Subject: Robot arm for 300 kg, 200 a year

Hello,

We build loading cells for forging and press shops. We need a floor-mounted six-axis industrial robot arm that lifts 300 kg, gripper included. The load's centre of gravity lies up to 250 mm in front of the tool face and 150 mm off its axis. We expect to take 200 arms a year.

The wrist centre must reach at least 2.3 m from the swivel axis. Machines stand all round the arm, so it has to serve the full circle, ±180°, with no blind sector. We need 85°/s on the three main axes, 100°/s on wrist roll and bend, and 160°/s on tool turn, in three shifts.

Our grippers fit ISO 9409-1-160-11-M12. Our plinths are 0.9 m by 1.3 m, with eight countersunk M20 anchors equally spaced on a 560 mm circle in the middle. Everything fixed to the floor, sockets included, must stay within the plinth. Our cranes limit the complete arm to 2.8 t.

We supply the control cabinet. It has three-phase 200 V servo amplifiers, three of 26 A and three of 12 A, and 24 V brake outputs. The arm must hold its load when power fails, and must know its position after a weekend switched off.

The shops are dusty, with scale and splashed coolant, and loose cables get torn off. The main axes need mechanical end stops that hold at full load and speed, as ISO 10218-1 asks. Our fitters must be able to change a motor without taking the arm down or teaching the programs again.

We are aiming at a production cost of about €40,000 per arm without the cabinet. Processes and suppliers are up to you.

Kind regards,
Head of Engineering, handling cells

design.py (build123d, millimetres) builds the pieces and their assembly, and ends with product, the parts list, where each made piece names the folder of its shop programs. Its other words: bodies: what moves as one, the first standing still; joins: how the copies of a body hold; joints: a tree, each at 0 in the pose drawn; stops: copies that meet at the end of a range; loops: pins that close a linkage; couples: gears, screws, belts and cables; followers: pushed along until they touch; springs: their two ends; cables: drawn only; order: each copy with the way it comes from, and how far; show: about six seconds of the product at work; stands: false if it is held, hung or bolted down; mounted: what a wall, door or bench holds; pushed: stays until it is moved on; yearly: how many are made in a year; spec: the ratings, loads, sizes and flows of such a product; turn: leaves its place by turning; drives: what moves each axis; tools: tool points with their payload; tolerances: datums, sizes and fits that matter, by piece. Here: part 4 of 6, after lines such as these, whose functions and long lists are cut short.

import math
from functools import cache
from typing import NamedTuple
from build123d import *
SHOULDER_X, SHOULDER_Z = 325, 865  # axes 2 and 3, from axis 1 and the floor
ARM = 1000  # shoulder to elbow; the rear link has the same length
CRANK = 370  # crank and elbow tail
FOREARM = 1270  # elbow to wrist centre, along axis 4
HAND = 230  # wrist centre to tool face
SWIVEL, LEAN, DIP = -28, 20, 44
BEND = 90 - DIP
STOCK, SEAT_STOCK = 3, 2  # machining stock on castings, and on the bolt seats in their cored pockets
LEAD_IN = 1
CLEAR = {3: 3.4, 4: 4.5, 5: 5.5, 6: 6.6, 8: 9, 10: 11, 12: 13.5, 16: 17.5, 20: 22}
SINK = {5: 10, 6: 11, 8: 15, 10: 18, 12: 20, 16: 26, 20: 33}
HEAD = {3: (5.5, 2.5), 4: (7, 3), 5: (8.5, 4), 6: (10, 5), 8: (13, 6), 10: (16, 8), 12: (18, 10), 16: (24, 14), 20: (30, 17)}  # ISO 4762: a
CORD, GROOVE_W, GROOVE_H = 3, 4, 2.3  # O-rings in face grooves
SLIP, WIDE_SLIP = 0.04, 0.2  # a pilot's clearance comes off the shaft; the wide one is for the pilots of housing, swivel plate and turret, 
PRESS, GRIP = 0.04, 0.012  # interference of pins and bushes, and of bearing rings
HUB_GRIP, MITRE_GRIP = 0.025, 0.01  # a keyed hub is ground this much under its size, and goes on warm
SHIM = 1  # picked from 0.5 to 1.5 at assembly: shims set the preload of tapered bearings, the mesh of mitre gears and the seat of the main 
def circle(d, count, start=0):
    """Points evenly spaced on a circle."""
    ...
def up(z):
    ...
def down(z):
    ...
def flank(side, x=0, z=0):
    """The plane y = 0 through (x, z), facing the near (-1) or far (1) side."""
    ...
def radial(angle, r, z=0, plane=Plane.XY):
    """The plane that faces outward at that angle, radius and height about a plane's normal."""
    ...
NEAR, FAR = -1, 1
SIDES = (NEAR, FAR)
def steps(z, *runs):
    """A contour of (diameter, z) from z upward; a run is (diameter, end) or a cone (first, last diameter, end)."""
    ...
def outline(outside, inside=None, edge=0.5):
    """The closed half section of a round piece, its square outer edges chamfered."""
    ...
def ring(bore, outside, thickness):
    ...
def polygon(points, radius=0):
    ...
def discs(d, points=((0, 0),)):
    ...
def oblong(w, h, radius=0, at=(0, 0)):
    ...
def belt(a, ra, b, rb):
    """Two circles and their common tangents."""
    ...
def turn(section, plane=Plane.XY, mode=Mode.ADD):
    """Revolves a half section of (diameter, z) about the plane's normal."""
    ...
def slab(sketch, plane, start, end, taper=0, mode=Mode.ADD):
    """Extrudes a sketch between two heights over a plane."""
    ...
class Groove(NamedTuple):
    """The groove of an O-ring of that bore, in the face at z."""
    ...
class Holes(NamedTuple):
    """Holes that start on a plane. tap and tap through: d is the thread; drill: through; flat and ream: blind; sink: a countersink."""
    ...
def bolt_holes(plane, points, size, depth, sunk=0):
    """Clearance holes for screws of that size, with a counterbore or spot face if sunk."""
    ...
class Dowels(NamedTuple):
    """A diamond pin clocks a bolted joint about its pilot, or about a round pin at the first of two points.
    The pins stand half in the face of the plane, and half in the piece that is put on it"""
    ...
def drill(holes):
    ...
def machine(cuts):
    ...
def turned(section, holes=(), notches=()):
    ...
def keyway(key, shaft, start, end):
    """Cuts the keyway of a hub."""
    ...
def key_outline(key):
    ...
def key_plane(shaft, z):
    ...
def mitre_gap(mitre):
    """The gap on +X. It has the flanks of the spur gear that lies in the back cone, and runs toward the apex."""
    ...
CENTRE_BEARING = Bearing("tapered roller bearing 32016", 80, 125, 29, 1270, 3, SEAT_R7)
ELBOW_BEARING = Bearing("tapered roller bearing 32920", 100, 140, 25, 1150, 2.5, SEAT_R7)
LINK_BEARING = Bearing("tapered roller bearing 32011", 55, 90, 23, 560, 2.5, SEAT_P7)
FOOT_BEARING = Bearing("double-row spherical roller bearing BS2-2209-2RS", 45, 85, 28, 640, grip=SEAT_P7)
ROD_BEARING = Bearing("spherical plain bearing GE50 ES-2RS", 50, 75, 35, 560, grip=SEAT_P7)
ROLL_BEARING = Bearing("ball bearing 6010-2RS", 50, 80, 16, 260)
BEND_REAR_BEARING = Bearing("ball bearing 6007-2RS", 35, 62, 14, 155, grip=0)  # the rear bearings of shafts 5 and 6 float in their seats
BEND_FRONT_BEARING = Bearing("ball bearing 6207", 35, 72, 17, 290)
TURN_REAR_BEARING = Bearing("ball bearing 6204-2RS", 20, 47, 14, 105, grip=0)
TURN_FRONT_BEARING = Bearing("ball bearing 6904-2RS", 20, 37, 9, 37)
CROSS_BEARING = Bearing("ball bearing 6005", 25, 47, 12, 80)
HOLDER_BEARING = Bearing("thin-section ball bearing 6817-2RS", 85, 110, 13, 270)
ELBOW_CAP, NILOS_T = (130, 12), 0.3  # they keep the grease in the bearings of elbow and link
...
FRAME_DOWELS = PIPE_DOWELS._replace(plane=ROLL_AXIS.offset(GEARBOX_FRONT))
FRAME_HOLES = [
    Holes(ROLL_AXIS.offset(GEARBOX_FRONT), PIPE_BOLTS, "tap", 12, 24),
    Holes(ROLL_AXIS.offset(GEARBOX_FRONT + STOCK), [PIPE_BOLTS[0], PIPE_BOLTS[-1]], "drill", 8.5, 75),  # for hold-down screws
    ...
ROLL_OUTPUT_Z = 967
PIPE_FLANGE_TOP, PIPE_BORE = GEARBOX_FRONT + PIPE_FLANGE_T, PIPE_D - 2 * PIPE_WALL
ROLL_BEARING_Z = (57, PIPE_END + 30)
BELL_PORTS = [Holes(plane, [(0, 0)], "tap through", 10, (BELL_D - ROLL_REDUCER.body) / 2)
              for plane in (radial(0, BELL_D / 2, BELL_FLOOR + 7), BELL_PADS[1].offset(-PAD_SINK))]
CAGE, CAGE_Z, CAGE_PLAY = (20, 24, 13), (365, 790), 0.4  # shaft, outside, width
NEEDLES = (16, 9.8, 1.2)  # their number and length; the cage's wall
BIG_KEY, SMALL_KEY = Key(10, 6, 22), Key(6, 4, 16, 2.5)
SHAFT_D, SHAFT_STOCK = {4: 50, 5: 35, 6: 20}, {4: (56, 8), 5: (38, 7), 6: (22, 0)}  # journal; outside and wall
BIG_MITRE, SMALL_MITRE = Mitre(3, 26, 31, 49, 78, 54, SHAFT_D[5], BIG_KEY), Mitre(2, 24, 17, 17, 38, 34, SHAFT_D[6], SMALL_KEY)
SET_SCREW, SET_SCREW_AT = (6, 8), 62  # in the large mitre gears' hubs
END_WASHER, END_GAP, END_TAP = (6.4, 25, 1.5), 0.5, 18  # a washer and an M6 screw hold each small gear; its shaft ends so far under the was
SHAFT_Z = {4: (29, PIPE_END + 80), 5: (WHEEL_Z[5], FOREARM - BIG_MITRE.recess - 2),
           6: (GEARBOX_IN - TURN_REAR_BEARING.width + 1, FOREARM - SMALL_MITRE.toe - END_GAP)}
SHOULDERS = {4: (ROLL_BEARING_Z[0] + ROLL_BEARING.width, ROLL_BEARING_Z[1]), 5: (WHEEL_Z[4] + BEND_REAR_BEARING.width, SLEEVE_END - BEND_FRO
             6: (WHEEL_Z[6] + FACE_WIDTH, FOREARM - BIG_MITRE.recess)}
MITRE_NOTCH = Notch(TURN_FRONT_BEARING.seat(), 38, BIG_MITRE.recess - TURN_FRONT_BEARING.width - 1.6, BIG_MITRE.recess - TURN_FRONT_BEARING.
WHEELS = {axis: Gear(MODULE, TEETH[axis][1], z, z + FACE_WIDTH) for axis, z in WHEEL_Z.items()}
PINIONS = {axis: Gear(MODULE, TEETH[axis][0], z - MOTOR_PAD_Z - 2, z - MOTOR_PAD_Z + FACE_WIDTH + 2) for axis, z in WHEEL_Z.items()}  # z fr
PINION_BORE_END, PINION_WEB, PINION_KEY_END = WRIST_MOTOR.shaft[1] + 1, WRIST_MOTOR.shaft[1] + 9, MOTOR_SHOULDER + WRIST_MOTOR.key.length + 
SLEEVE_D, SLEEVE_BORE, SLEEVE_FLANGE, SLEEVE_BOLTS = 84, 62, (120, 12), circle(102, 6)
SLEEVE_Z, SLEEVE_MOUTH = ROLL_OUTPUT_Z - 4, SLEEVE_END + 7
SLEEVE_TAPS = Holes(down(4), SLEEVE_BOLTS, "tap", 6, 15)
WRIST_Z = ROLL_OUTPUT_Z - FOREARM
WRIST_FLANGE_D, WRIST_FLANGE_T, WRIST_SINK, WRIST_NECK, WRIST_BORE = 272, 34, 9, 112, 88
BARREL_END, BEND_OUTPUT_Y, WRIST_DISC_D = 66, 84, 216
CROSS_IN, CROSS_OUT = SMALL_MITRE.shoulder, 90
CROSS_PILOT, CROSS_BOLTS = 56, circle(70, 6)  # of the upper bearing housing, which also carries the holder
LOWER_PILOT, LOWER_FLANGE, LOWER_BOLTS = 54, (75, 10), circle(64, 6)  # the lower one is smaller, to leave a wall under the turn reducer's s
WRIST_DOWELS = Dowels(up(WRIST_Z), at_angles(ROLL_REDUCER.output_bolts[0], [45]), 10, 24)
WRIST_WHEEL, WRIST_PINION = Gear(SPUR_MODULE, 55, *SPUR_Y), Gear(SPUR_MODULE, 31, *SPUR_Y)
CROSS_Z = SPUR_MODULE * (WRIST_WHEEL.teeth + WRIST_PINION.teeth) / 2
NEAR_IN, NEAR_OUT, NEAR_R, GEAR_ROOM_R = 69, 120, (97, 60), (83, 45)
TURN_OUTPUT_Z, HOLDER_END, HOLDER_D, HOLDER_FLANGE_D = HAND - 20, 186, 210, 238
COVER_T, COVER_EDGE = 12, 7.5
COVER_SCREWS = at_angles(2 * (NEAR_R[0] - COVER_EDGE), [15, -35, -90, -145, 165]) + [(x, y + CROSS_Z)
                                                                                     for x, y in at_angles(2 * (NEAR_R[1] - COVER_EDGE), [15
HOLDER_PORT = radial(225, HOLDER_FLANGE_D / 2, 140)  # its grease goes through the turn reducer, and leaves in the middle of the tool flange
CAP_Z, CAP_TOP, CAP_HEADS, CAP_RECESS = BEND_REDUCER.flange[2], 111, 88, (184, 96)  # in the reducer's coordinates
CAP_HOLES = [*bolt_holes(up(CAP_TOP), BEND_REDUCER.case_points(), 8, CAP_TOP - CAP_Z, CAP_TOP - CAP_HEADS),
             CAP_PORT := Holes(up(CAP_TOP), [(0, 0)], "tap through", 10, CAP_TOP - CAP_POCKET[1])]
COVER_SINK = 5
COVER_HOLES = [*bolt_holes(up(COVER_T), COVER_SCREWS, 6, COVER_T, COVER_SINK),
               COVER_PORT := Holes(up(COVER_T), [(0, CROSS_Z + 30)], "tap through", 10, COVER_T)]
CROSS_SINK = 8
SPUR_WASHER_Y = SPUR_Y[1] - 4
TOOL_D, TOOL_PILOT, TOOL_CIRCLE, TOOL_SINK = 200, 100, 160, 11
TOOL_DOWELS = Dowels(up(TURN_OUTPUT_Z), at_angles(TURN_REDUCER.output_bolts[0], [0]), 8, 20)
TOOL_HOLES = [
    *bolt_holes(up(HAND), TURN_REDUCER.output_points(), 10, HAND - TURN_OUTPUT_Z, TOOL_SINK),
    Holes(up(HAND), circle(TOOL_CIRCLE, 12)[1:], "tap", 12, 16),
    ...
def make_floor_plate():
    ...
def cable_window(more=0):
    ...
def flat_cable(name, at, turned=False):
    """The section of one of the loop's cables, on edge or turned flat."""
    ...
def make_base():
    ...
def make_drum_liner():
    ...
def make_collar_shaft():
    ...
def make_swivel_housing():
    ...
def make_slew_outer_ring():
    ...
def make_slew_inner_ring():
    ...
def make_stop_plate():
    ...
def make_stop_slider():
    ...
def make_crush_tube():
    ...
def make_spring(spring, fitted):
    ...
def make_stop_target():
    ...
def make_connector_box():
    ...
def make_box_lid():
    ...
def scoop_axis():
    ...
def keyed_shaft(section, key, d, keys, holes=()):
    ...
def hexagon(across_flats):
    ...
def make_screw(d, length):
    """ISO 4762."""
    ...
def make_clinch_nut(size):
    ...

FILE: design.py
def make_support_washer():
    bore, outside = SHIMS["Shaft 6"]
    return turned(ring(bore + 0.2, outside, MITRE_NOTCH.end - SMALL_MITRE.shoulder))


def make_end_washer():
    return turned(ring(*END_WASHER))


def make_plug():
    with BuildPart() as piece:
        turn(outline(steps(-9, (10, -1))))
        slab(hexagon(5), Plane.XY, -5, -1, mode=Mode.SUBTRACT)
    return piece.part


def make_buffer(sizes):
    d, high, stud, length = sizes
    return turned(outline(steps(-length, (stud, 0), (d, 0.75 * high), (d, 0.8 * d, high)), edge=0))


def make_rod_buffer():
    """It is stretched over its rod."""
    return turned(outline(steps(0, ROD_BUFFER), steps(0, (ROD_D - 0.5, ROD_BUFFER[1])), 3))


def make_rod_bush():
    return turned(outline(steps(0, (BUSH_D + PRESS, BUSH_H)), steps(0, (ROD_D + 0.06, BUSH_H))))


def make_wiper():
    d, high = WIPER
    return turned([(ROD_D + 3, 0), (d + 0.2, 0), (d + 0.2, high), (ROD_D + 3, high), (ROD_D + 1, high + 3), (ROD_D - 0.4, high + 3), (ROD_D + 3, high - 2)])


def make_needle_cage():
    (shaft, outside, width), (count, length, wall) = CAGE, NEEDLES
    pitch = (shaft + outside) / 2 - SLIP
    with BuildPart() as cage:
        turn(ring(pitch - wall, pitch + wall, width))
        slab(discs((outside - shaft) / 2, circle(pitch, count, 180 / count)), Plane.XY, (width - length) / 2, (width + length) / 2)
        slab(oblong(shaft, 0.5, at=(shaft / 2, 0)), Plane.XY, 0, width, mode=Mode.SUBTRACT)
    return cage.part


def make_guide_band():
    return turned(ring(PISTON_NOTCH.floor, BARREL_BORE - 0.1, PISTON_NOTCH.end - PISTON_NOTCH.start - 0.2))


def make_circlip(notch, free, thickness):
    """It fills its groove to the floor, and reaches to the diameter free. Its lugs are left out"""
    with BuildPart() as clip:
        turn(ring(*sorted((notch.floor, free)), thickness))
        slab(oblong(100, 5, at=(-50, 0)), Plane.XY, 0, thickness, mode=Mode.SUBTRACT)
    return clip.part


def make_dowel(dowels):
    """ISO 2338."""
    d, length = dowels.d, dowels.length
    return turned(outline(steps(0, (0.8 * d, d, 0.1 * d), (d, length - 0.1 * d), (d, 0.8 * d, length)), edge=0))


def make_diamond_pin(dowels):
    """Its head is relieved toward +x and -x, and bears on two narrow lands: along x it takes up what the places of the holes scatter."""
    d, shank, head, length = dowels.d, dowels.d + PRESS / 2, dowels.d - dowels.slip, dowels.length
    with BuildPart() as pin:
        turn(outline(steps(0, (0.8 * d, shank, 0.1 * d), (shank, length / 2), (head, length - 0.1 * d), (head, 0.8 * d, length)), edge=0))
        for side in SIDES:
            relief = [(side * x * d, y * d) for x, y in ((0.04, -0.55), (0.38, 0), (0.04, 0.55), (1, 0.55), (1, -0.55))]
            slab(polygon(relief), Plane.XY, length / 2, length, mode=Mode.SUBTRACT)
    return pin.part


def make_set_screw():
    """ISO 4026."""
    d, length = SET_SCREW
    with BuildPart() as screw:
        turn(outline(steps(-length, (0.8 * d, d, 0.1 * d - length), (d, 0)), edge=0))
        slab(hexagon(d / 2), Plane.XY, -d / 2, 0, mode=Mode.SUBTRACT)
    return screw.part


def make_elbow_cap():
    d, width = ELBOW_CAP
    return turned(outline(steps(0, (d + 0.2, width - 1.5), (d + 0.2, d - 2, width)), steps(0, (0, 2), (d - 5, width)), 0))


def make_nilos_ring():
    """It is clamped to the inner ring, and its rim runs on the outer ring."""
    under = [(LINK_BEARING.bore + 0.2, 0), (72, 0), (76, 1.2), (85, 1.2), (87, 0.05)]
    return turned(under + [(88, 0.05), *((d, z + NILOS_T) for d, z in [(86, 1.2), *under[2::-1]])])


def make_earth_lug():
    with BuildPart() as lug:
        slab(belt((0, 0), 6, (LUG_BARREL[0], 0), 3.5), Plane.XY, 0, LUG_T)
        slab(discs(6.4), Plane.XY, 0, LUG_T, mode=Mode.SUBTRACT)
        slab(discs(6, [(LUG_BARREL[0], 0)]), Plane.XY, LUG_T, LUG_BARREL[1])
    return lug.part


def make_stud(d, length):
    return turned(outline(steps(-length, (d, 0))))


def make_eyebolt(d, ring, length):
    """DIN 580."""
    with BuildPart() as bolt:
        turn([(0, -length), (d, -length), (d, 0), (2 * d, 0), (2 * d, 0.4 * d), (d, 0.8 * d), (0, 0.8 * d)])
        with Locations(Pos(0, 0, ring / 2) * Rot(90, 0, 0)):
            with Locations((0, 0.1 * d, 0)):
                Torus(0.39 * ring, 0.11 * ring)
    return bolt.part

def make_grease_nipple():
    with BuildPart() as nipple:
        turn([(0, -8), (10, -8), (10, 0), (5, 0), (5, 9), (6.5, 11), (5, 14), (0, 14)])
        slab(hexagon(11), Plane.XY, 0, 5)
    return nipple.part


@cache
def make_o_ring(bore):
    with BuildPart() as cord:
        Torus((bore + CORD) / 2, CORD / 2)
    return cord.part


def make_oil_seal(shaft, outside, width):
    """Its rubber coat is 0.2 over the bore."""
    return turned([(shaft + 4, 0), (outside + 0.2, 0), (outside + 0.2, width), (outside - 4, width), (outside - 4, 2), (shaft + 6, 2), (shaft + 4, width - 1),
                   (shaft, width - 2)])


def make_v_ring():
    """V-110A; it is stretched over its pin."""
    body, front = ELBOW_PIN_D + V_RING_BODY[0], V_RING_GAP - V_RING_BODY[1]
    return turned([(ELBOW_PIN_D + 3, 1.6), (body + 1, 0), (body + 4, 0), (body + 4, 0.8), (ELBOW_PIN_D + 7, front - 0.3), (body - 2, front), (body, V_RING_GAP),
                   (ELBOW_PIN_D - 1, V_RING_GAP), (ELBOW_PIN_D - 1, front)])


def raceway(bearing, gap):
    """Where the two rings meet; rolling elements are drawn as part of the inner ring. A taper opens toward +z."""
    d, w = (bearing.bore + bearing.outside) / 2 + gap, bearing.width
    if bearing.taper:
        return [(d + 6 - 2 * bearing.taper, 0), (d + 6 + 2 * bearing.taper, w)]
    land = bearing.bore + 0.32 * (bearing.outside - bearing.bore) + gap
    return [(land, 0), (land, 0.3 * w), (d + 0.15 * (bearing.outside - bearing.bore), 0.5 * w), (land, 0.7 * w), (land, w)]


def make_inner_ring(bearing):
    return turned(outline(raceway(bearing, 0), steps(0, (bearing.bore, bearing.width)), 0.3))


def make_outer_ring(bearing):
    """Cage and seals lie a little under the faces of a ball bearing."""
    race, w = raceway(bearing, 0.06), bearing.width
    rim = bearing.bore + 0.72 * (bearing.outside - bearing.bore)
    if not bearing.taper:
        race = [(rim, 0), (rim, 0.4), (race[0][0], 0.4), *race[1:-1], (race[-1][0], w - 0.4), (rim, w - 0.4), (rim, w)]
    return turned(outline(steps(0, (bearing.outside, w)), race, 0.3))


def make_key(key):
    with BuildPart() as piece:
        slab(key_outline(key), Plane.XY, -key.depth, key.h - key.depth)
    return piece.part


def plug(motor, which):
    (x, y, z), (d, high) = motor.plug(which), motor.plugs[which]
    foot = -y - high
    turn(outline(steps(foot - 7, (d + 2, foot + 5), (d - 6, foot + 0.3 * high), (d, -y - 5), (d, d - 10, -y))), flank(NEAR, x, z))


def make_motor_frame(motor):
    """Flange, stator and the housing of the brake."""
    front, flats = motor.flange, motor.bolt_circle - HEAD[motor.bolt][0] - 3
    with BuildSketch() as flange:
        Rectangle(motor.square, motor.square)
        chamfer(flange.vertices(), 0.09 * motor.square)
    with BuildSketch() as stator:
        RegularPolygon(flats / 2, 8, major_radius=False, rotation=22.5)
        for angle in (0, 45, 90, 135, 180, 225, 315):  # cooling ribs
            for y in (-flats / 9, 0, flats / 9):
                add(Rot(0, 0, angle) * oblong(5, flats / 26, at=(flats / 2, y)), mode=Mode.SUBTRACT)
    with BuildPart() as frame:
        slab(flange.sketch, Plane.XY, 0, front)
        slab(stator.sketch, Plane.XY, front, motor.length)
        slab(discs(motor.pilot - SLIP), Plane.XY, -MOTOR_PILOT_H, 0)
        plug(motor, 0)
        room = steps(-MOTOR_PILOT_H, (motor.shaft[0] + 5.06, front + 2), (motor.rotor[0] + 1.6, front + motor.rotor[1] + 6),
                     (motor.shaft[0] + 5.06, brake_z(motor)),
                     (0.75 * motor.square, motor.length - 6), (motor.shaft[0] - 9.94, motor.length))
        turn(outline(room, edge=0), mode=Mode.SUBTRACT)
        drill(bolt_holes(up(front), motor.bolts(), motor.bolt, front))
        machine([Groove(down(0), WRIST_MOTOR_RING, 0)] * (motor is WRIST_MOTOR))
    return frame.part


def brake_z(motor):
    return motor.flange + motor.rotor[1] + 20


def make_motor_rotor(motor):
    (d, length, thread), front = motor.shaft, motor.flange
    with BuildPart() as rotor:
        turn(outline(steps(-length, (d, -MOTOR_SHOULDER), (d + 5, front + 2.05), (motor.rotor[0], front + motor.rotor[1] + 5.95), (d + 5, motor.length - 8),
                           (d - 10, motor.length + 20))))
        slab(key_outline(motor.key), key_plane(d, -MOTOR_SHOULDER - 2 - motor.key.length / 2), -motor.key.depth, motor.key.h - motor.key.depth)
        drill([shaft_tap(motor)])
    return rotor.part


def shaft_tap(motor):
    return Holes(down(-motor.shaft[1]), [(0, 0)], "tap", motor.shaft[2], 22)


def make_motor_brake(motor):
    return turned(outline(steps(brake_z(motor), (0.75 * motor.square, motor.length - 6)), steps(brake_z(motor), (motor.shaft[0] + 6, motor.length - 6))))


def make_motor_encoder(motor):
    (d, h), z = motor.cap, motor.length
    with BuildPart() as encoder:
        turn(outline(steps(z, (d, z + h - 5), (d, d - 10, z + h)), steps(z, (motor.shaft[0] - 9, z + 22), (0, z + h))))
        plug(motor, 1)
    return encoder.part


def main_bearing(reducer, gap):
    """The ridge by which the carrier runs in the case."""
    z = reducer.output[1] + 6
    return [(reducer.carrier + gap, z), (reducer.carrier + 14 + gap, z + 7), (reducer.carrier + gap, z + 14)]


def make_reducer_case(reducer):
    start, end, (flange, low, high) = reducer.output[1] + 1, reducer.case_end(), reducer.flange
    front = reducer.body + 22 * (reducer is ROLL_REDUCER)
    with BuildPart() as case:
        turn(outline(steps(start, (front - SLIP, low), (flange, high), (reducer.body - SLIP, end)),
                     [(reducer.carrier + 0.1, start), *main_bearing(reducer, 0.1), (reducer.carrier + 0.1, end)], LEAD_IN))
        drill(bolt_holes(up(high), reducer.case_points(), reducer.case_bolts[2], high - low))
        machine([Groove(Plane.XY, reducer.case_ring, reducer.case_ring_z())])
    return case.part


def output_taps(reducer):
    return Holes(down(0), reducer.output_points(), "tap", reducer.output_bolts[2], 17 if reducer is ROLL_REDUCER else 14)


INPUT_ROOM = {  # the bore of each carrier, round its input gear
    MAIN_REDUCER: steps(0, (70, 55), (MAIN_GEAR_TIP + 2, 80), (70, MAIN_REDUCER.length)),
    ROLL_REDUCER: steps(0, (SLEEVE_FLANGE[0], 4), (44, 58), (54, 92), (68, ROLL_REDUCER.length)),
    BEND_REDUCER: steps(0, (35.06, 30), (50.06, 44), (35.06, BEND_REDUCER.length)),
    TURN_REDUCER: steps(0, (20.06, 24), (32.06, 38), (20.06, 54), (36, TURN_REDUCER.length)),
}
OUTPUT_HOLES = {ROLL_REDUCER: [SLEEVE_TAPS, WRIST_DOWELS._replace(plane=down(0)).below()], TURN_REDUCER: [TOOL_DOWELS._replace(plane=down(0)).below()]}


def make_reducer_carrier(reducer):
    (d, h), size = reducer.output, reducer.output_bolts[2]
    with BuildPart() as carrier:
        turn(outline([(d - SLIP, 0), (d - SLIP, h), (reducer.carrier, h), *main_bearing(reducer, 0), (reducer.carrier, reducer.length)],
                     INPUT_ROOM[reducer], 0.5))
        if reducer.head_z:
            drill(bolt_holes(up(reducer.length), reducer.output_points(), size, reducer.length, reducer.length - reducer.head_z))
        else:
            drill([output_taps(reducer), *OUTPUT_HOLES[reducer]])
        machine([Groove(down(0), reducer.output_ring, 0)])
    return carrier.part


def make_main_input_gear():
    """In the motor's coordinates. Its teeth are not drawn"""
    d, length, thread = MAIN_MOTOR.shaft
    seat = -length - 1 - MAIN_GEAR_WEB
    with BuildPart() as gear:
        turn(outline(steps(-105, (MAIN_GEAR_TIP, seat), (MAIN_GEAR_HUB, -MOTOR_SHOULDER)),
                     steps(-105, (SINK[thread], seat), (CLEAR[thread], -length - 1), (d, -MOTOR_SHOULDER))))
        keyway(MAIN_MOTOR.key, d, -length + 4, -MOTOR_SHOULDER)
    return gear.part


def make_roll_input_gear():
    start, end = ROLL_BEARING_Z[1] + ROLL_BEARING.width, SHAFT_Z[4][1] + 1
    with BuildPart() as gear:
        turn(outline(steps(start, (66, end + 3), (52, end + 34)), steps(start, (SHAFT_D[4] - HUB_GRIP, end), (40, end + 34))))
        keyway(BIG_KEY, SHAFT_D[4], start, end)
    return gear.part


BEND_JOURNAL = (BIG_MITRE.recess + 2 - BEND_OUTPUT_Y, BIG_MITRE.shoulder - BEND_OUTPUT_Y)  # where the mitre gears sit on the input shafts: tip, shoulder
TURN_JOURNAL = tuple(TURN_OUTPUT_Z - CROSS_Z - z for z in (SMALL_MITRE.toe + END_GAP, SMALL_MITRE.shoulder))
TURN_INPUT_TAP = Holes(up(TURN_JOURNAL[0]), [(0, 0)], "tap", 6, END_TAP)


def make_bend_input_shaft():
    tip, back = BEND_JOURNAL
    return keyed_shaft(outline(steps(tip, (35 + GRIP, back), (42, -1), (35, 30.05), (50, 43.95), (35, CAP_RECESS[1] - 1))), BIG_KEY, 35,
                       [sum(BEND_JOURNAL) / 2])


def make_bend_end_plate():
    """It carries the rear end of the input shaft, and lets the grease through."""
    rim, start, end = BEND_REDUCER.case_end(), BEND_REDUCER.length + 1, CAP_RECESS[1]
    return turned(outline(steps(rim, (CAP_RECESS[0] - SLIP, end)), steps(rim, (BEND_REDUCER.carrier + 8, start), (50, end - 6), (35.06, end))),
                  [Holes(up(end), circle(64, 3), "drill", 8, end - start)])


def make_turn_input_shaft():
    tip, back = TURN_JOURNAL
    return keyed_shaft(outline(steps(4, (20, 24.05), (32, 37.95), (20, back - 3), (26, back), (20 + GRIP, tip))), SMALL_KEY, 20, [sum(TURN_JOURNAL) / 2],
                       [TURN_INPUT_TAP])


SET_SCREW_TAP = Holes(radial(90, BIG_MITRE.hub / 2, SET_SCREW_AT), [(0, 0)], "tap through", SET_SCREW[0], (BIG_MITRE.hub - BIG_MITRE.bore) / 2)


def make_mitre_gear(mitre):
    """The apex is the origin, and a tooth lies on +X. The large gear has a seat for the front bearing of shaft 6."""
    pitch, tip, back, large = mitre.module * mitre.teeth / 2, mitre.module / math.sqrt(2), mitre.shoulder - SHIM, mitre is BIG_MITRE
    share, heel = mitre.toe / pitch, 2 * tip
    outside = [(2 * mitre.toe, mitre.toe), (2 * share * (pitch + tip), share * (pitch - tip)), (2 * (pitch + tip), pitch - tip), (2 * (pitch - heel), pitch + heel),
               (mitre.hub, pitch + heel), (mitre.hub, back)]
    gap = mitre_gap(mitre)
    with BuildPart() as gear:
        turn(outline(outside, steps(mitre.toe, *[(TURN_FRONT_BEARING.seat(), mitre.recess)] * large, (mitre.bore - MITRE_GRIP, back)), 0))
        with PolarLocations(0, mitre.teeth, 180 / mitre.teeth):
            add(gap, mode=Mode.SUBTRACT)
        keyway(mitre.key, mitre.bore, mitre.recess, back)
        if large:
            turn(MITRE_NOTCH.section(), mode=Mode.SUBTRACT)
            drill([SET_SCREW_TAP])
    return gear.part


def make_socket(glands):
    w, h, high = SOCKET
    with BuildPart() as socket:
        slab(oblong(w, h + 8, 4), Plane.XY, 0, 4)
        slab(oblong(w - 2, h - 14, 5), Plane.XY, 4, high)
        slab(oblong(w - 9, h - 22, 3), Plane.XY, 12, high, mode=Mode.SUBTRACT)
        slab(oblong(SOCKET_WINDOW[0] - 2, SOCKET_WINDOW[1] - 4, 3), Plane.XY, -SOCKET_SHELL, 0)
        slab(discs(GLAND[0], [(0, GLAND_PITCH * (k - (glands - 1) / 2)) for k in range(glands)]), Plane.XY, -SOCKET_SHELL - GLAND[1], -SOCKET_SHELL)
        slab(discs(CLEAR[4], SOCKET_SCREWS), Plane.XY, 0, 4, mode=Mode.SUBTRACT)
    return socket.part


def make_overtravel_switch():
    with BuildPart() as switch:
        turn(outline(steps(-SWITCH_TAIL, (SWITCH_D, SWITCH_REACH))))
        slab(hexagon(24), Plane.XY, -4, 0)
    return switch.part


def make_switch_nut():
    with BuildPart() as nut:
        slab(hexagon(24), Plane.XY, 0, 4)
        slab(discs(SWITCH_D), Plane.XY, 0, 4, mode=Mode.SUBTRACT)
    return nut.part


def make_spacer():
    return turned(outline(steps(0, (6, STANDOFF)), steps(0, (3.2, STANDOFF)), 0))


def keyed_plug(d, plane, length):
    """A round plug in its socket, with the rib of its key and its grip."""
    turn(outline(steps(0, (d, length - 14), (d + 3, length - 4), (d + 3, d - 4, length)), edge=0), plane)
    slab(oblong(3, 3, at=(0, d / 2)), plane, 0, length - 14)


def make_terminal_block():
    w, h, high = TERMINALS
    with BuildPart() as block:
        slab(oblong(w, h + 22, 10), Plane.XY, 0, 4)
        slab(oblong(w, h, 3), Plane.XY, 4, high)
        slab(discs(CLEAR[4], TERMINAL_SCREWS), Plane.XY, 0, 4, mode=Mode.SUBTRACT)
        for x, y, d in TERMINAL_PLUGS.values():
            keyed_plug(d, Plane(Pos(x, y, 0) * Rot(180, 0, 0)), PLUG_REACH)
        keyed_plug(16, Plane((-w / 2, SIDE_PLUG[2] - JUNCTION_Z - TERMINALS_AT[1], -SIDE_PLUG[1] - CHEEK_OUT), x_dir=(0, 1, 0), z_dir=(-1, 0, 0)), 26)
    return block.part


def make_grommet():
    return turned(outline(steps(-SHEET - 2, (GROMMET_D + 1.2, -SHEET), (GROMMET_D, 0), (GROMMET_D + 4, 2)), steps(-SHEET - 2, (5, 2)), 0))


def make_lead_grommet(lead):
    return turned(outline(steps(-JUNCTION_WALL, (LEAD_HOLE_D + 0.6, 0), (LEAD_HOLE_D + 6, LEAD_HOLE_D, 5)), steps(-JUNCTION_WALL, (lead, 5)), 0))


def make_cheek_grommet():
    d = FAR_LEAD_HOLE[2]
    return turned(outline(steps(-CHEEK_WALL, (d + 0.6, 0), (d + 8, d, 5)), steps(-CHEEK_WALL, (d - 10, 5)), 0))


def make_arm_grommet():
    d = ARM_CABLE_D[0]
    return turned(outline(steps(-ARM_WALL - 4, (d + 0.6, 0), (d + 8, d, 5)), steps(-ARM_WALL - 4, (SLEEVE_WAY + 4, SLEEVE_WAY, -ARM_WALL), (SLEEVE_WAY, 5)), 0))


def make_scoop_sleeve():
    """A length of hose, cut aslant as the scoop's wall runs."""
    with BuildPart() as sleeve:
        turn(outline(steps(660, (ARM_CABLE_D[1] + 0.6, CREST)), steps(660, (SLEEVE_WAY, CREST)), 0), Plane((*ARM_CABLE_OUT, 0)))
        slab(oblong(200, 2 * ARM_WALL + 4, at=(0, SCOOP_R + ARM_WALL / 5)), scoop_axis(), -90, 330, mode=Mode.INTERSECT)
    return sleeve.part


def make_slot_grommet():
    with BuildPart() as grommet:
        slab(oblong(CABLE_SLOT[0] + 0.6, CABLE_SLOT[1] + 0.6, SLOT_CORNER + 0.3), Plane.XY, *SLOT_GROMMET_Z)
        for name in BAND:
            slab(flat_cable(name, (0, SLOT_AT[name]), True), Plane.XY, *SLOT_GROMMET_Z, mode=Mode.SUBTRACT)
    return grommet.part


def make_window_grommet():
    with BuildPart() as grommet:
        slab(cable_window(0.3), Plane.YZ, *WINDOW_GROMMET_X)
        for name in BAND:
            slab(flat_cable(name, (0, BAND_Z + BAND_AT[name])), Plane.YZ, *WINDOW_GROMMET_X, mode=Mode.SUBTRACT)
    return grommet.part


def make_cable_clamp():
    w, thick, high = CABLE_CLAMP
    with BuildPart() as clamp:
        slab(oblong(w, thick, 4), Plane.XY, 0, high)
        slab(discs(CLEAR[6], CABLE_CLAMP_SCREWS), Plane.XY, 0, high, mode=Mode.SUBTRACT)
        for k, d in enumerate(WRIST_BAND, -1):
            slab(discs(d), flank(FAR, k * HARNESS_PITCH, CABLE_CLAMP_Z), -thick / 2, thick / 2, mode=Mode.SUBTRACT)
    return clamp.part


def make_loop_clamp():
    w, thick, high = LOOP_CLAMP
    with BuildPart() as clamp:
        slab(oblong(w, thick, 4), Plane.XY, 0, high)
        slab(oblong(50, thick, 4, (-25, 0)), Plane.XY, 0, LOOP_CLAMP_FOOT)
        slab(discs(CLEAR[6], LOOP_CLAMP_SCREWS), Plane.XY, 0, LOOP_CLAMP_FOOT, mode=Mode.SUBTRACT)
        for name in BAND:
            slab(flat_cable(name, (0, BAND_AT[name])), flank(FAR), -thick / 2, thick / 2, mode=Mode.SUBTRACT)
    return clamp.part


def make_drum_clamp():
    """It hangs under the drum's flange, and holds the cables to the drum."""
    (w, thick), (reach, wide, high), inner, top = DRUM_CLAMP, DRUM_CLAMP_FOOT, LOOP_DRUM[0] / 2, WELL_FOOT - SHEET
    with BuildPart() as clamp:
        slab(oblong(w, thick, 2, (inner + 1 + w / 2, 0)), Plane.XY, BAND_Z + 3, top - high)
        slab(oblong(reach - 4, wide, 4, (inner + 2 + reach / 2, 0)), Plane.XY, top - high, top)
        slab(Rot(0, 0, -DRUM_CLAMP_ANGLE) * discs(CLEAR[6], DRUM_CLAMP_SCREWS), Plane.XY, top - high, top, mode=Mode.SUBTRACT)
        for name in BAND:
            slab(flat_cable(name, (LOOP_R[0], BAND_Z + BAND_AT[name])), flank(NEAR), -thick / 2, thick / 2, mode=Mode.SUBTRACT)
    return clamp.part


def make_turret_coupler():
    """A keyed plug of the loop goes into each socket on one side, and one of the arm's harness on the other."""
    w, thick, high = COUPLER
    with BuildPart() as block:
        slab(oblong(w, thick, 4), Plane.XY, 0, COUPLER_FOOT)
        slab(oblong(w - 28, thick, 4), Plane.XY, COUPLER_FOOT, high)
        slab(discs(CLEAR[6], COUPLER_SCREWS), Plane.XY, 0, COUPLER_FOOT, mode=Mode.SUBTRACT)
        for name, x in COUPLER_AT.items():
            for side in SIDES:
                keyed_plug(HARNESS_PLUGS[name], flank(side, x, CABLE_CLAMP_Z).offset(thick / 2), PLUG_REACH)
    return block.part


def make_motor_coupler():
    """The loop's plug goes into its back, through the cheek; the lead of motor 3 leaves it by an angled plug."""
    d, reach = POWER_ENTRY_D - 1, -LEAD_HOLES[0][0] - CHEEK_OUT
    with BuildPart() as coupler:
        slab(oblong(d + 4, 52, 6), Plane.XY, 0, 4)
        slab(discs(CLEAR[4], MOTOR_COUPLER_SCREWS), Plane.XY, 0, 4, mode=Mode.SUBTRACT)
        slab(discs(d + 2), Plane.XY, 4, reach + d / 2 + 1)
        keyed_plug(d - 4, radial(180, 0, reach), d + 8)
        keyed_plug(d - 3, down(0), PLUG_REACH)
    return coupler.part


def make_harness_clamp():
    w, h, length = HARNESS_CLAMP
    with BuildPart() as clamp:
        slab(oblong(w, h, 4), Plane.XY, JAW_IN - length, JAW_IN)
        for k, d in enumerate(WRIST_BAND, -1):
            slab(discs(d, [(0, k * HARNESS_PITCH)]), Plane.YZ, -w / 2, w / 2, mode=Mode.SUBTRACT)
        drill([HARNESS_CLAMP_TAPS])
    return clamp.part


def make_splitter_box():
    """It is moulded onto the six motor leads. Its nose reaches through the frame's window, and takes the three plugs of the arm's harness; the user's socket looks down."""
    (w, h, high), (x, long, tall, reach) = SPLITTER, SPLITTER_NOSE
    with BuildPart() as box:
        slab(oblong(w, h, 22), Plane.XY, 0, high)
        fillet(box.faces().sort_by(Axis.Z)[-1].edges(), 14)
        slab(oblong(w + 40, h - 6, 10), Plane.XY, 0, 5)
        slab(discs(CLEAR[8], SPLITTER_SCREWS), Plane.XY, 0, 5, mode=Mode.SUBTRACT)
        keyed_plug(18, Plane((24, 2 - h / 2, 18), x_dir=(1, 0, 0), z_dir=(0, -1, 0)), 20)
        slab(oblong(long, tall, 4, (x, 0)), Plane.XY, 0, -reach)
        for k, d in enumerate(HARNESS_PLUGS.values(), -1):
            keyed_plug(d, radial(0, x + long / 2, k * PLUG_PITCH - JAW_OUT), PLUG_REACH)
    return box.part


# ================================================================ places
def on(frame, plane, z=0):
    return frame * plane.offset(z).location


def meshing(direction, wheel, pinion):
    """The turn of a pinion that lies in that direction from its wheel."""
    return Rot(0, 0, direction + 180 + (180 + direction * wheel.teeth) / pinion.teeth)


def spur_mate(frame, centre, wheel, pinion):
    """The place of a pinion about that centre, in mesh with the wheel at frame."""
    at = (frame.inverse() * centre).position
    return frame * Pos(at) * meshing(math.degrees(math.atan2(at.Y, at.X)), wheel, pinion)


def mitre_mate(frame, mate, mitre):
    """The place mate, turned so that its mitre gear is in mesh with the one at frame."""
    axes = [(a.inverse() * b * Pos(0, 0, 1)).position for a, b in ((frame, mate), (mate, frame))]
    return mate * Rot(0, 0, sum(math.degrees(math.atan2(axis.Y, axis.X)) for axis in axes) + 180 / mitre.teeth)


FLOOR, OVER = Location(), Rot(180, 0, 0)
AT_TURRET = Rot(0, 0, SWIVEL)
AT_SHOULDER = AT_TURRET * Pos(SHOULDER_X, 0, SHOULDER_Z)
AT_ARM = AT_SHOULDER * Rot(0, LEAN, 0)
AT_CRANK = AT_SHOULDER * Rot(0, DIP, 0)
AT_LINK = AT_CRANK * Pos(-CRANK, 0, 0) * Rot(0, LEAN - DIP, 0)
AT_FORK = AT_ARM * Pos(0, 0, ARM)
AT_ELBOW = AT_FORK * Rot(0, DIP - LEAN, 0)
AT_ROLL = on(AT_ELBOW, ROLL_AXIS)
AT_WRIST = AT_ROLL * Pos(0, 0, FOREARM)
AT_HAND = AT_WRIST * Rot(0, BEND, 0)

MAIN_CASES = [AT_TURRET * Pos(0, 0, SWIVEL_OUTPUT_Z), on(AT_SHOULDER, flank(FAR), OUTPUT_Y), on(AT_SHOULDER, flank(NEAR), OUTPUT_Y)]
MAIN_CARRIERS = [Pos(0, 0, SWIVEL_OUTPUT_Z), on(AT_ARM, flank(FAR), OUTPUT_Y), on(AT_CRANK, flank(NEAR), OUTPUT_Y)]
MAIN_MOTORS = [case * Pos(0, 0, MOTOR_FACE) * Rot(0, 0, angle) for case, angle in zip(MAIN_CASES, (90, 0, 0))]
AT_JUNCTION = on(AT_TURRET, JUNCTION_FACE, CHEEK_OUT)
CENTRE_BEARINGS = [on(AT_ARM, flank(NEAR), -CENTRE_BEARING_Y[0] - CENTRE_BEARING.width), on(AT_ARM, flank(FAR), CENTRE_BEARING_Y[1])]
AT_CENTRE = on(AT_CRANK, flank(FAR))
ELBOW_PINS = [on(AT_FORK, flank(side)) for side in SIDES]
LINK_EYES = [on(frame, flank(side, -CRANK, 0)) for frame in (AT_CRANK, AT_ELBOW) for side in SIDES]
LINK_PINS, LINK_SLEEVES = LINK_EYES[::2], LINK_EYES[1::2]
ANCHORS = [on(AT_SHOULDER, flank(side, 0, ANCHOR_Z)) for side in SIDES]
BALANCER_TILT = math.degrees(math.asin(ARM * math.sin(math.radians(LEAN)) / balancer_length(LEAN)))
BARRELS = [AT_SHOULDER * Pos(0, side * BALANCER_Y, ANCHOR_Z) * Rot(0, BALANCER_TILT, 0) * Rot(0, 0, 90 - 90 * side) for side in SIDES]
RODS = [barrel * Pos(0, 0, STROKE) for barrel in BARRELS]
WASHERS = [pin * Pos(0, 0, end + 0.5) for pins, end in ((ANCHORS, BALANCER_PIN_END), (ELBOW_PINS, ELBOW_PIN_END)) for pin in pins]

WRIST_MOTORS = [on(AT_ELBOW, motor_pad(axis), -MOTOR_PAD_Z) * Rot(0, 0, 90) for axis in MOTOR_AT]
MOTOR_PINIONS = [AT_ROLL * Pos(*MOTOR_AT[axis], MOTOR_PAD_Z) * meshing(MOTOR_ANGLE[axis], WHEELS[axis], PINIONS[axis]) for axis in MOTOR_AT]
AT_SPLITTER = on(AT_ELBOW, flank(NEAR, *SPLITTER_AT), JAW_OUT)
AT_HARNESS_CLAMP = on(AT_ELBOW, HARNESS_CLAMP_FACE)
ROLL_UNIT = on(AT_ROLL, down(ROLL_OUTPUT_Z))
BEND_CARRIER, BEND_CASE = (on(frame, flank(FAR), BEND_OUTPUT_Y) for frame in (AT_WRIST, AT_HAND))
TURN_UNIT = on(AT_HAND, down(TURN_OUTPUT_Z))
CROSS_HOUSINGS = [on(AT_WRIST, flank(NEAR)), on(AT_HAND, flank(NEAR, 0, CROSS_Z))]
LARGE_MITRES = [AT_WRIST * OVER, mitre_mate(AT_WRIST * OVER, on(AT_WRIST, flank(FAR)), BIG_MITRE)]
CROSS_SHAFTS = [upper := mitre_mate(AT_WRIST * OVER, CROSS_HOUSINGS[0], SMALL_MITRE), spur_mate(upper, CROSS_HOUSINGS[1], WRIST_WHEEL, WRIST_PINION)]
SMALL_MITRES = [AT_WRIST * OVER, *CROSS_SHAFTS, mitre_mate(CROSS_SHAFTS[1], AT_HAND * Pos(0, 0, CROSS_Z), SMALL_MITRE)]
BEND_INPUT, TURN_INPUT = LARGE_MITRES[1] * Pos(0, 0, BEND_OUTPUT_Y), on(SMALL_MITRES[3], down(TURN_OUTPUT_Z - CROSS_Z))
END_WASHERS = [*(on(gear, down(SMALL_MITRE.toe)) for gear in SMALL_MITRES), *(on(shaft, up(SPUR_WASHER_Y)) for shaft in CROSS_SHAFTS)]
AT_COVER = on(AT_HAND, flank(NEAR), NEAR_OUT)
AT_STOP = on(FLOOR, STOP_FACE)
AT_SLIDER = AT_STOP * Pos(*SLIDER_AT)
STOP_SPRINGS = [on(AT_SLIDER, end, -SPRING_POCKET) for end in SLIDER_ENDS]
CABLE_CLAMPS = [on(AT_TURRET, TURRET_CLAMP), on(AT_ARM, ARM_CLAMP)]
AT_ARM_GROMMET = on(AT_ARM, Plane((ARM_ROWS[0][1], *ARM_CABLE_IN), x_dir=(0, -1, 0), z_dir=(-1, 0, 0)))
SOCKET_PLACES = [on(FLOOR, BOX_REAR) * Pos(-y, z) for y, z in SOCKETS]
AT_SLOT = AT_TURRET * Rot(0, 0, CABLE_SLOT_ANGLE) * Pos(CABLE_SLOT_R, 0, 0)
AT_FAR_LEADS = on(AT_TURRET, flank(FAR, *FAR_LEAD_HOLE[:2]), CHEEK_OUT)
EARTHS = [*EARTH_TAP.places(), *TURRET_EARTH_TAP.places(AT_TURRET), *FRAME_EARTH_TAP.places(AT_ELBOW)]

MAIN_OUTPUTS, MAIN_ROTORS = ("base", "lower arm", "crank"), ("rotor 1", "rotor 2", "rotor 3")
WRIST_ROTORS, SHAFTS = ("rotor 4", "rotor 5", "rotor 6"), ("shaft 4", "shaft 5", "shaft 6")
BARREL_BODIES, ROD_BODIES, CROSS_BODIES = ("near barrel", "far barrel"), ("near rod", "far rod"), ("upper cross shaft", "lower cross shaft")
LINK_ENDS = ("crank", "forearm")
END_BODIES = ("shaft 6", *CROSS_BODIES, "turn input", *CROSS_BODIES)

# Grease goes in at a nipple and out at a plug: the body of each, and its place. What goes in at the bell passes the roll reducer and the sleeve,
# and leaves at the wrist's cover. The bend reducer is filled through a nipple in place of the plug in the cap.
NIPPLES = {
    "axis 1": ("base", FOOT_PORT.location), "slew": ("base", DRUM_PORT.location),
    "axis 2": ("turret", MOTOR_BASE_PORT.places(MAIN_CASES[1])[0]), "axis 3": ("turret", MOTOR_BASE_PORT.places(MAIN_CASES[2])[0]),
    "gearbox": ("forearm", FRAME_PORTS.places(AT_ELBOW)[0]), "axis 4": ("forearm", BELL_PORTS[1].places(AT_ROLL)[0]), "axis 6": ("hand", on(AT_HAND, HOLDER_PORT)),
    **{f"elbow {n}": ("forearm", lug.places(AT_ELBOW)[0]) for n, lug in enumerate(LUG_PORTS, 1)},
    **{f"link {n}": ("link", eye.places(AT_LINK)[0]) for n, eye in enumerate(LINK_PORTS, 1)},
    **{f"rod {n}": (body, ROD_END_PORT.places(rod * Pos(0, 0, REST))[0]) for n, (body, rod) in enumerate(zip(ROD_BODIES, RODS), 1)},
}
PLUGS = {
    "axis 1": ("turret", MOTOR_BASE_PORT.places(MAIN_CASES[0])[0]), "axis 2": ("lower arm", on(AT_ARM, ARM_PORT)), "axis 3": ("crank", on(AT_CRANK, CRANK_PORT)),
    "gearbox": ("forearm", FRAME_PORTS.places(AT_ELBOW)[1]),
    "bell": ("forearm", BELL_PORTS[0].places(AT_ROLL)[0]),
    "cap": ("hand", CAP_PORT.places(BEND_CASE)[0]), "cover": ("hand", COVER_PORT.places(AT_COVER)[0]), "axis 6": ("flange", TOOL_PORT.places(AT_HAND)[0]),
}
# Dowels: their frame, the copy that they are pressed into, and its body
DOWELS = {
    "Floor": (FLOOR_DOWELS, FLOOR, "Floor plate-1", "base"), "Housing": (HOUSING_DOWELS, FLOOR, "Base-1", "base"),
    "Turret": (TURRET_DOWELS, AT_TURRET, "Swivel plate-1", "turret"), "Counterweight": (WEIGHT_DOWELS, AT_CRANK, "Crank-1", "crank"),
    "Pipe": (PIPE_DOWELS, AT_ROLL, "Elbow frame-1", "forearm"), "Wrist": (WRIST_DOWELS, AT_WRIST, "Roll reducer carrier-1", "wrist"),
    "Flange": (TOOL_DOWELS, AT_HAND, "Turn reducer carrier-1", "flange"),
}
PIN_HOLES = {
    "Floor plate": [(FLOOR_DOWELS, Dowels.below)], "Base": [(FLOOR_DOWELS, Dowels.above), (HOUSING_DOWELS, Dowels.below)],
    "Swivel housing": [(HOUSING_DOWELS, Dowels.above)], "Swivel plate": [(TURRET_DOWELS, Dowels.below)], "Turret": [(TURRET_DOWELS, Dowels.above)],
    "Crank": [(WEIGHT_DOWELS, Dowels.below)], "Counterweight": [(WEIGHT_DOWELS, Dowels.above)], "Elbow frame": [(FRAME_DOWELS, Dowels.below)],
    "Pipe flange": [(PIPE_DOWELS, Dowels.above)], "Wrist body": [(WRIST_DOWELS, Dowels.above)], "Tool flange": [(TOOL_DOWELS, Dowels.above)],
}


def seats(frame, plane, points):
    return [frame * plane.location * Pos(x, y) for x, y in points]


def lifted(frames, z):
    return [frame * Pos(0, 0, z) for frame in frames]


# Socket cap screws: size, length, and the sets that are tightened together, each with its body
SCREWS = {
    "Floor bolt": (20, 45, [("base", seats(FLOOR, up(FOOT_TOP - 1), FLOOR_BOLTS))]),
    "Collar bolt": (16, 65, [("base", seats(FLOOR, down(PLATE_T + STOCK + COLLAR_SINK), COLLAR_BOLTS))]),
    "Housing bolt": (16, 65, [("base", seats(FLOOR, up(HOUSING_FLANGE_TOP - HOUSING_SINK), HOUSING_BOLTS))]),
    "Outer race bolt": (12, 60, [("base", seats(FLOOR, up(SLEW_Z + SLEW_H - SLEW_SINK), SLEW_OUTER_BOLTS))]),
    "Inner race bolt": (12, 45, [("turret", seats(AT_TURRET, up(TABLE_TOP - SLEW_SINK), SLEW_INNER_BOLTS))]),
    "Box screw": (8, 20, [("base", BOX_TAPS.places(lift=SHEET))]),
    "Lid screw": (6, 12, [("base", nuts.places(lift=SHEET + LID_PLAY)) for nuts in LID_NUTS]),
    "Socket screw": (4, 10, [("base", SOCKET_NUTS.places(lift=4))]),
    "Loop clamp screw": (6, 20, [("base", LOOP_CLAMP_TAPS.places(lift=LINER[2] + LOOP_CLAMP_FOOT))]),
    "Drum screw, thread lock": (6, 16, [("turret", DRUM_TAPS.places(AT_TURRET, SHEET))]),
    "Drum clamp screw, thread lock": (6, 25, [("turret", DRUM_CLAMP_TAPS.places(AT_TURRET, SHEET + DRUM_CLAMP_FOOT[2]))]),
    "Coupler screw": (6, 25, [("turret", COUPLER_TAPS.places(AT_TURRET, COUPLER_FOOT))]),
    "Cable clamp screw": (6, 70, [(body, seats(frame, up(CABLE_CLAMP[2]), CABLE_CLAMP_SCREWS)) for body, frame in zip(("turret", "lower arm"), CABLE_CLAMPS)]),
    "Earth screw": (6, 10, [(body, lifted([place], LUG_T)) for body, place in zip(("base", "turret", "forearm"), EARTHS)]),
    "Stop plate bolt": (20, 55, [("base", STOP_TAPS.places(lift=STOP_T))]),
    "Target screw, thread lock": (10, 25, [("stop slider", SLIDER_TAPS.places(AT_SLIDER, TARGET[2] - TARGET_SINK))]),
    "Turret bolt": (16, 45, [("turret", seats(AT_TURRET, up(DISC_TOP - TURRET_SINK), TURRET_BOLTS))]),
    "Stopper bolt": (12, 80, [("turret", STOPPER_TAPS.places(AT_TURRET, STOPPER[2]))]),
    "Name plate screw, thread lock": (4, 10, [("turret", NAME_TAPS.places(AT_TURRET, NAME_PLATE_T))]),
    "Scale screw, thread lock": (4, 10, [("turret", taps.places(AT_TURRET, NAME_PLATE_T)) for taps in SCALE_TAPS]),
    "Junction screw": (6, 16, [("turret", COVER_TAPS.places(AT_TURRET, GASKET_GAP + SHEET))]),
    "Lead guard screw": (8, 16, [("turret", LEAD_GUARD_TAPS.places(AT_TURRET, SHEET))]),
    "Board screw": (3, 16, [("turret", BOARD_TAPS.places(AT_TURRET, STANDOFF + BOARD_T))]),
    "Terminal screw": (4, 12, [("turret", taps.places(AT_TURRET, 4)) for taps in (TERMINAL_TAPS, MOTOR_COUPLER_TAPS)]),
    "Main carrier bolt": (16, 120, [(body, seats(frame, up(MAIN_REDUCER.head_z), MAIN_REDUCER.output_points()))
                                    for body, frame in zip(MAIN_OUTPUTS, MAIN_CARRIERS)]),
    "Main case bolt": (12, 80, [("turret", seats(frame, up(MOTOR_BASE_FLANGE), MAIN_REDUCER.case_points())) for frame in MAIN_CASES]),
    "Main motor bolt": (12, 35, [("turret", MAIN_MOTOR_TAPS.places(frame, MAIN_MOTOR.flange)) for frame in MAIN_CASES]),
    "Input gear screw, thread lock": (10, 30, [(body, shaft_tap(MAIN_MOTOR).places(frame, MAIN_GEAR_WEB + 1))
                                               for body, frame in zip(MAIN_ROTORS, MAIN_MOTORS)]),
    "Centre shaft bolt": (10, 35, [("crank", seats(AT_CENTRE, down(-CENTRE_FLANGE_Y - CENTRE_FLANGE[1]), CENTRE_BOLTS))]),
    "Centre plate bolt": (10, 30, [("crank", seats(AT_CENTRE, up(CENTRE_END + CENTRE_PLATE_T), CENTRE_PLATE_BOLTS))]),
    "Counterweight bolt": (20, 70, [("crank", WEIGHT_HOLES[0].places(AT_CRANK, TAIL_T - TAIL_SINK))]),
    "Elbow pin bolt": (10, 35, [("lower arm", seats(pin, up(ELBOW_PIN_TOP), ELBOW_BOLTS)) for pin in ELBOW_PINS]),
    "Link pin bolt": (8, 25, [(body, seats(pin, up(LINK_PIN_TOP), LINK_BOLTS)) for body, pin in zip(LINK_ENDS, LINK_PINS)]),
    "Link sleeve screw, thread lock": (10, 30, [(body, seats(sleeve, up(LINK_PIN_TOP - LINK_SLEEVE_SINK), LINK_SLEEVE_SCREWS))
                                                for body, sleeve in zip(LINK_ENDS, LINK_SLEEVES)]),
    "Pivot screw, thread lock": (12, 25, [(body, lifted([washer], WASHER_T)) for body, washer in zip(("turret", "turret", "lower arm", "lower arm"), WASHERS)]),
    "Balancer foot bolt": (8, 25, [(body, seats(frame, down(FOOT_Z + 1), FOOT_BOLTS)) for body, frame in zip(BARREL_BODIES, BARRELS)]),
    "Piston bolt, thread lock": (16, 50, [(body, [on(frame, down(PISTON_Z))]) for body, frame in zip(ROD_BODIES, RODS)]),
    "Guard screw": (6, 12, [(body, GUARD_TAPS.places(frame, SHEET)) for body, frame in zip(BARREL_BODIES, BARRELS)]),
    "Pipe bolt": (12, 35, [("forearm", seats(AT_ROLL, up(PIPE_FLANGE_TOP - PIPE_SINK), PIPE_BOLTS))]),
    "Wrist motor bolt": (8, 25, [("forearm", seats(frame, up(WRIST_MOTOR.flange), WRIST_MOTOR.bolts())) for frame in WRIST_MOTORS]),
    "Pinion screw, thread lock": (8, 25, [(body, lifted([frame], PINION_WEB)) for body, frame in zip(WRIST_ROTORS, MOTOR_PINIONS)]),
    "Splitter screw": (8, 20, [("forearm", seats(AT_SPLITTER, up(5), SPLITTER_SCREWS))]),
    "Harness clamp screw": (6, 40, [("forearm", HARNESS_CLAMP_TAPS.places(AT_HARNESS_CLAMP, JAW_OUT - JAW_IN))]),
    "Roll case bolt": (10, 40, [("forearm", seats(ROLL_UNIT, down(ROLL_REDUCER.flange[1]), ROLL_REDUCER.case_points()))]),
    "Sleeve screw": (6, 25, [("wrist", seats(AT_ROLL, up(SLEEVE_Z + SLEEVE_FLANGE[1]), SLEEVE_BOLTS))]),
    "Wrist bolt": (10, 40, [("wrist", seats(AT_WRIST, up(WRIST_Z + WRIST_FLANGE_T - WRIST_SINK), ROLL_REDUCER.output_points()))]),
    "Bend carrier bolt": (12, 80, [("wrist", seats(BEND_CARRIER, up(BEND_REDUCER.head_z), BEND_REDUCER.output_points()))]),
    "Cap bolt": (8, 65, [("hand", seats(BEND_CASE, up(CAP_HEADS), BEND_REDUCER.case_points()))]),
    "Bearing housing screw": (6, 25, [("wrist", seats(CROSS_HOUSINGS[0], up(CROSS_OUT - CROSS_SINK), CROSS_BOLTS))]),
    "Lower housing screw": (5, 20, [("hand", seats(CROSS_HOUSINGS[1], up(BARREL_END + LOWER_FLANGE[1]), LOWER_BOLTS))]),
    "End screw, thread lock": (6, 16, [(body, lifted([washer], END_WASHER[2])) for body, washer in zip(END_BODIES, END_WASHERS)]),
    "Cover screw": (6, 16, [("hand", seats(AT_COVER, up(COVER_T - COVER_SINK), COVER_SCREWS))]),
    "Turn case bolt": (6, 25, [("hand", seats(TURN_UNIT, down(TURN_REDUCER.flange[1]), TURN_REDUCER.case_points()))]),
    "Flange bolt": (10, 20, [("flange", seats(AT_HAND, up(HAND - TOOL_SINK), TURN_REDUCER.output_points()))]),
}

# Bearings: each copy's place, the body of its inner ring and the body of its outer ring
BEARINGS = {
    "Centre": (CENTRE_BEARING, [(place, "crank", "lower arm") for place in CENTRE_BEARINGS]),
    "Elbow": (ELBOW_BEARING, [(place, "lower arm", "forearm") for place in lifted(ELBOW_PINS, ELBOW_BEARING_Y)]),
    "Link": (LINK_BEARING, [(place, LINK_ENDS[k // 2], "link") for k, place in enumerate(lifted(LINK_EYES, LINK_BEARING_Y))]),
    "Foot": (FOOT_BEARING, [(pin * Pos(0, 0, y), "turret", body) for pin, body in zip(ANCHORS, BARREL_BODIES) for y in FOOT_BEARING_Y]),
    "Rod": (ROD_BEARING, [(place, "lower arm", body) for place, body in zip(lifted(ELBOW_PINS, ROD_BEARING_Y), ROD_BODIES)]),
    "Shaft 4": (ROLL_BEARING, [(AT_ROLL * Pos(0, 0, z), "shaft 4", "forearm") for z in ROLL_BEARING_Z]),
    "Shaft 5 rear": (BEND_REAR_BEARING, [(AT_ROLL * Pos(0, 0, WHEEL_Z[4]), "shaft 5", "shaft 4")]),
    "Shaft 5 front": (BEND_FRONT_BEARING, [(AT_ROLL * Pos(0, 0, SHOULDERS[5][1]), "shaft 5", "wrist")]),
    "Shaft 6 rear": (TURN_REAR_BEARING, [(AT_ROLL * Pos(0, 0, GEARBOX_IN - TURN_REAR_BEARING.width), "shaft 6", "forearm")]),
    "Shaft 6 front": (TURN_FRONT_BEARING, [(AT_ROLL * Pos(0, 0, SHOULDERS[6][1]), "shaft 6", "shaft 5")]),
    "Cross": (CROSS_BEARING, [(frame * Pos(0, 0, y), inner, outer) for frame, inner, outer in zip(CROSS_HOUSINGS, CROSS_BODIES, ("wrist", "hand"))
                              for y in (CROSS_IN, CROSS_OUT - CROSS_BEARING.width)]),
    "Holder": (HOLDER_BEARING, [(CROSS_HOUSINGS[0] * Pos(0, 0, CROSS_OUT - HOLDER_BEARING.width), "wrist", "hand")]),
}


def each(places, piece):
    return [place * piece for place in places]


def screws(name):
    size, length, sets = SCREWS[name]
    return each([place for _, places in sets for place in places], make_screw(size, length))


def rings(name, make):
    bearing, fitted = BEARINGS[name]
    return each([place for place, *_ in fitted], make(bearing))


def dowel_pin(name):
    pins, frame, *_ = DOWELS[name]
    return on(frame, pins.plane) * Pos(*pins.points[0], -pins.length / 2) * make_dowel(pins)


def diamond_pin(name):
    pins, frame, *_ = DOWELS[name]
    (u, v), (x, y) = [(0, 0), *pins.points][-2:]
    return on(frame, pins.plane) * Pos(x, y, -pins.length / 2) * Rot(0, 0, math.degrees(math.atan2(y - v, x - u))) * make_diamond_pin(pins)


def keys(frames, d, heights):
    return [on(frame, key_plane(d, z)) for frame in frames for z in heights]


def behind(*holes):
    """Where nuts sit on the inner side of a sheet."""
    return [place * OVER for hole in holes for place in hole.places(lift=-SHEET)]


def output_rings(reducer, carriers):
    return each(lifted(carriers, RING_Z), make_o_ring(reducer.output_ring))


def case_rings(reducer, cases):
    return each(lifted(cases, reducer.case_ring_z() - RING_Z), make_o_ring(reducer.case_ring))


RING_Z = GROOVE_H - CORD / 2  # an O-ring's middle lies this far down its groove

if __name__ == "__main__":
    assembly = Compound(children=[
        FLOOR * make_floor_plate(),  # Floor plate-1
        dowel_pin("Floor"),  # Floor dowel-1
        diamond_pin("Floor"),  # Floor diamond pin-1
        FLOOR * make_base(),  # Base-1
        *screws("Floor bolt"),  # Floor bolt
        *each([Pos(x, y, FOOT_TOP) * Rot(0, 0, 45) for x, y in EYEBOLTS], make_eyebolt(20, 72, 30)),  # Eyebolt
        Pos(0, 0, FOOT_TOP) * make_drum_liner(),  # Drum liner-1
        FLOOR * make_window_grommet(),  # Window grommet-1
        AT_LOOP_CLAMP * Pos(0, 0, LINER[2]) * make_loop_clamp(),  # Loop clamp-1
        *screws("Loop clamp screw"),  # Loop clamp screw
        *each(EARTHS, make_earth_lug()),  # Earth lug
        *screws("Earth screw"),  # Earth screw
        FLOOR * make_collar_shaft(),  # Collar shaft-1
        *screws("Collar bolt"),  # Collar bolt
        diamond_pin("Housing"),  # Housing diamond pin-1
        FLOOR * make_swivel_housing(),  # Swivel housing-1
        *screws("Housing bolt"),  # Housing bolt
        FLOOR * make_slew_outer_ring(),  # Slew outer ring-1
        *screws("Outer race bolt"),  # Outer race bolt
        AT_STOP * make_stop_plate(),  # Stop plate-1
        *screws("Stop plate bolt"),  # Stop plate bolt
        *each(lifted(STOP_SPRINGS, SPRING_POCKET + STOP_TRAVEL), make_crush_tube()),  # Crush tube
        *each(STOP_SPRINGS, make_spring(STOP_SPRING, STOP_SPRING_FITTED)),  # Stop spring
        AT_SLIDER * make_stop_slider(),  # Stop slider-1
        AT_SLIDER * Pos(0, 0, TARGET_Z) * make_stop_target(),  # Stop target-1
        *screws("Target screw, thread lock"),  # Target screw, thread lock
        FLOOR * make_connector_box(),  # Connector box-1
        *each(behind(SOCKET_NUTS), make_clinch_nut(4)),  # Socket nut
        *screws("Box screw"),  # Box screw
        FLOOR * make_box_lid(),  # Box lid-1
        *each(behind(*LID_NUTS), make_clinch_nut(6)),  # Lid nut
        *screws("Lid screw"),  # Lid screw
        SOCKET_PLACES[0] * make_socket(3),  # Power socket-1
        *each(SOCKET_PLACES[1:], make_socket(1)),  # Socket
        *screws("Socket screw"),  # Socket screw
        Pos(GROMMET_X, 0, BOX_TOP) * make_grommet(),  # Grommet-1
        Pos(BOX_STEP, 0, SWITCH_Z) * Rot(0, 90, 0) * make_overtravel_switch(),  # Overtravel switch-1
        Pos(BOX_STEP + SHEET, 0, SWITCH_Z) * Rot(0, 90, 0) * make_switch_nut(),  # Switch nut-1

        AT_TURRET * make_slew_inner_ring(),  # Slew inner ring-1
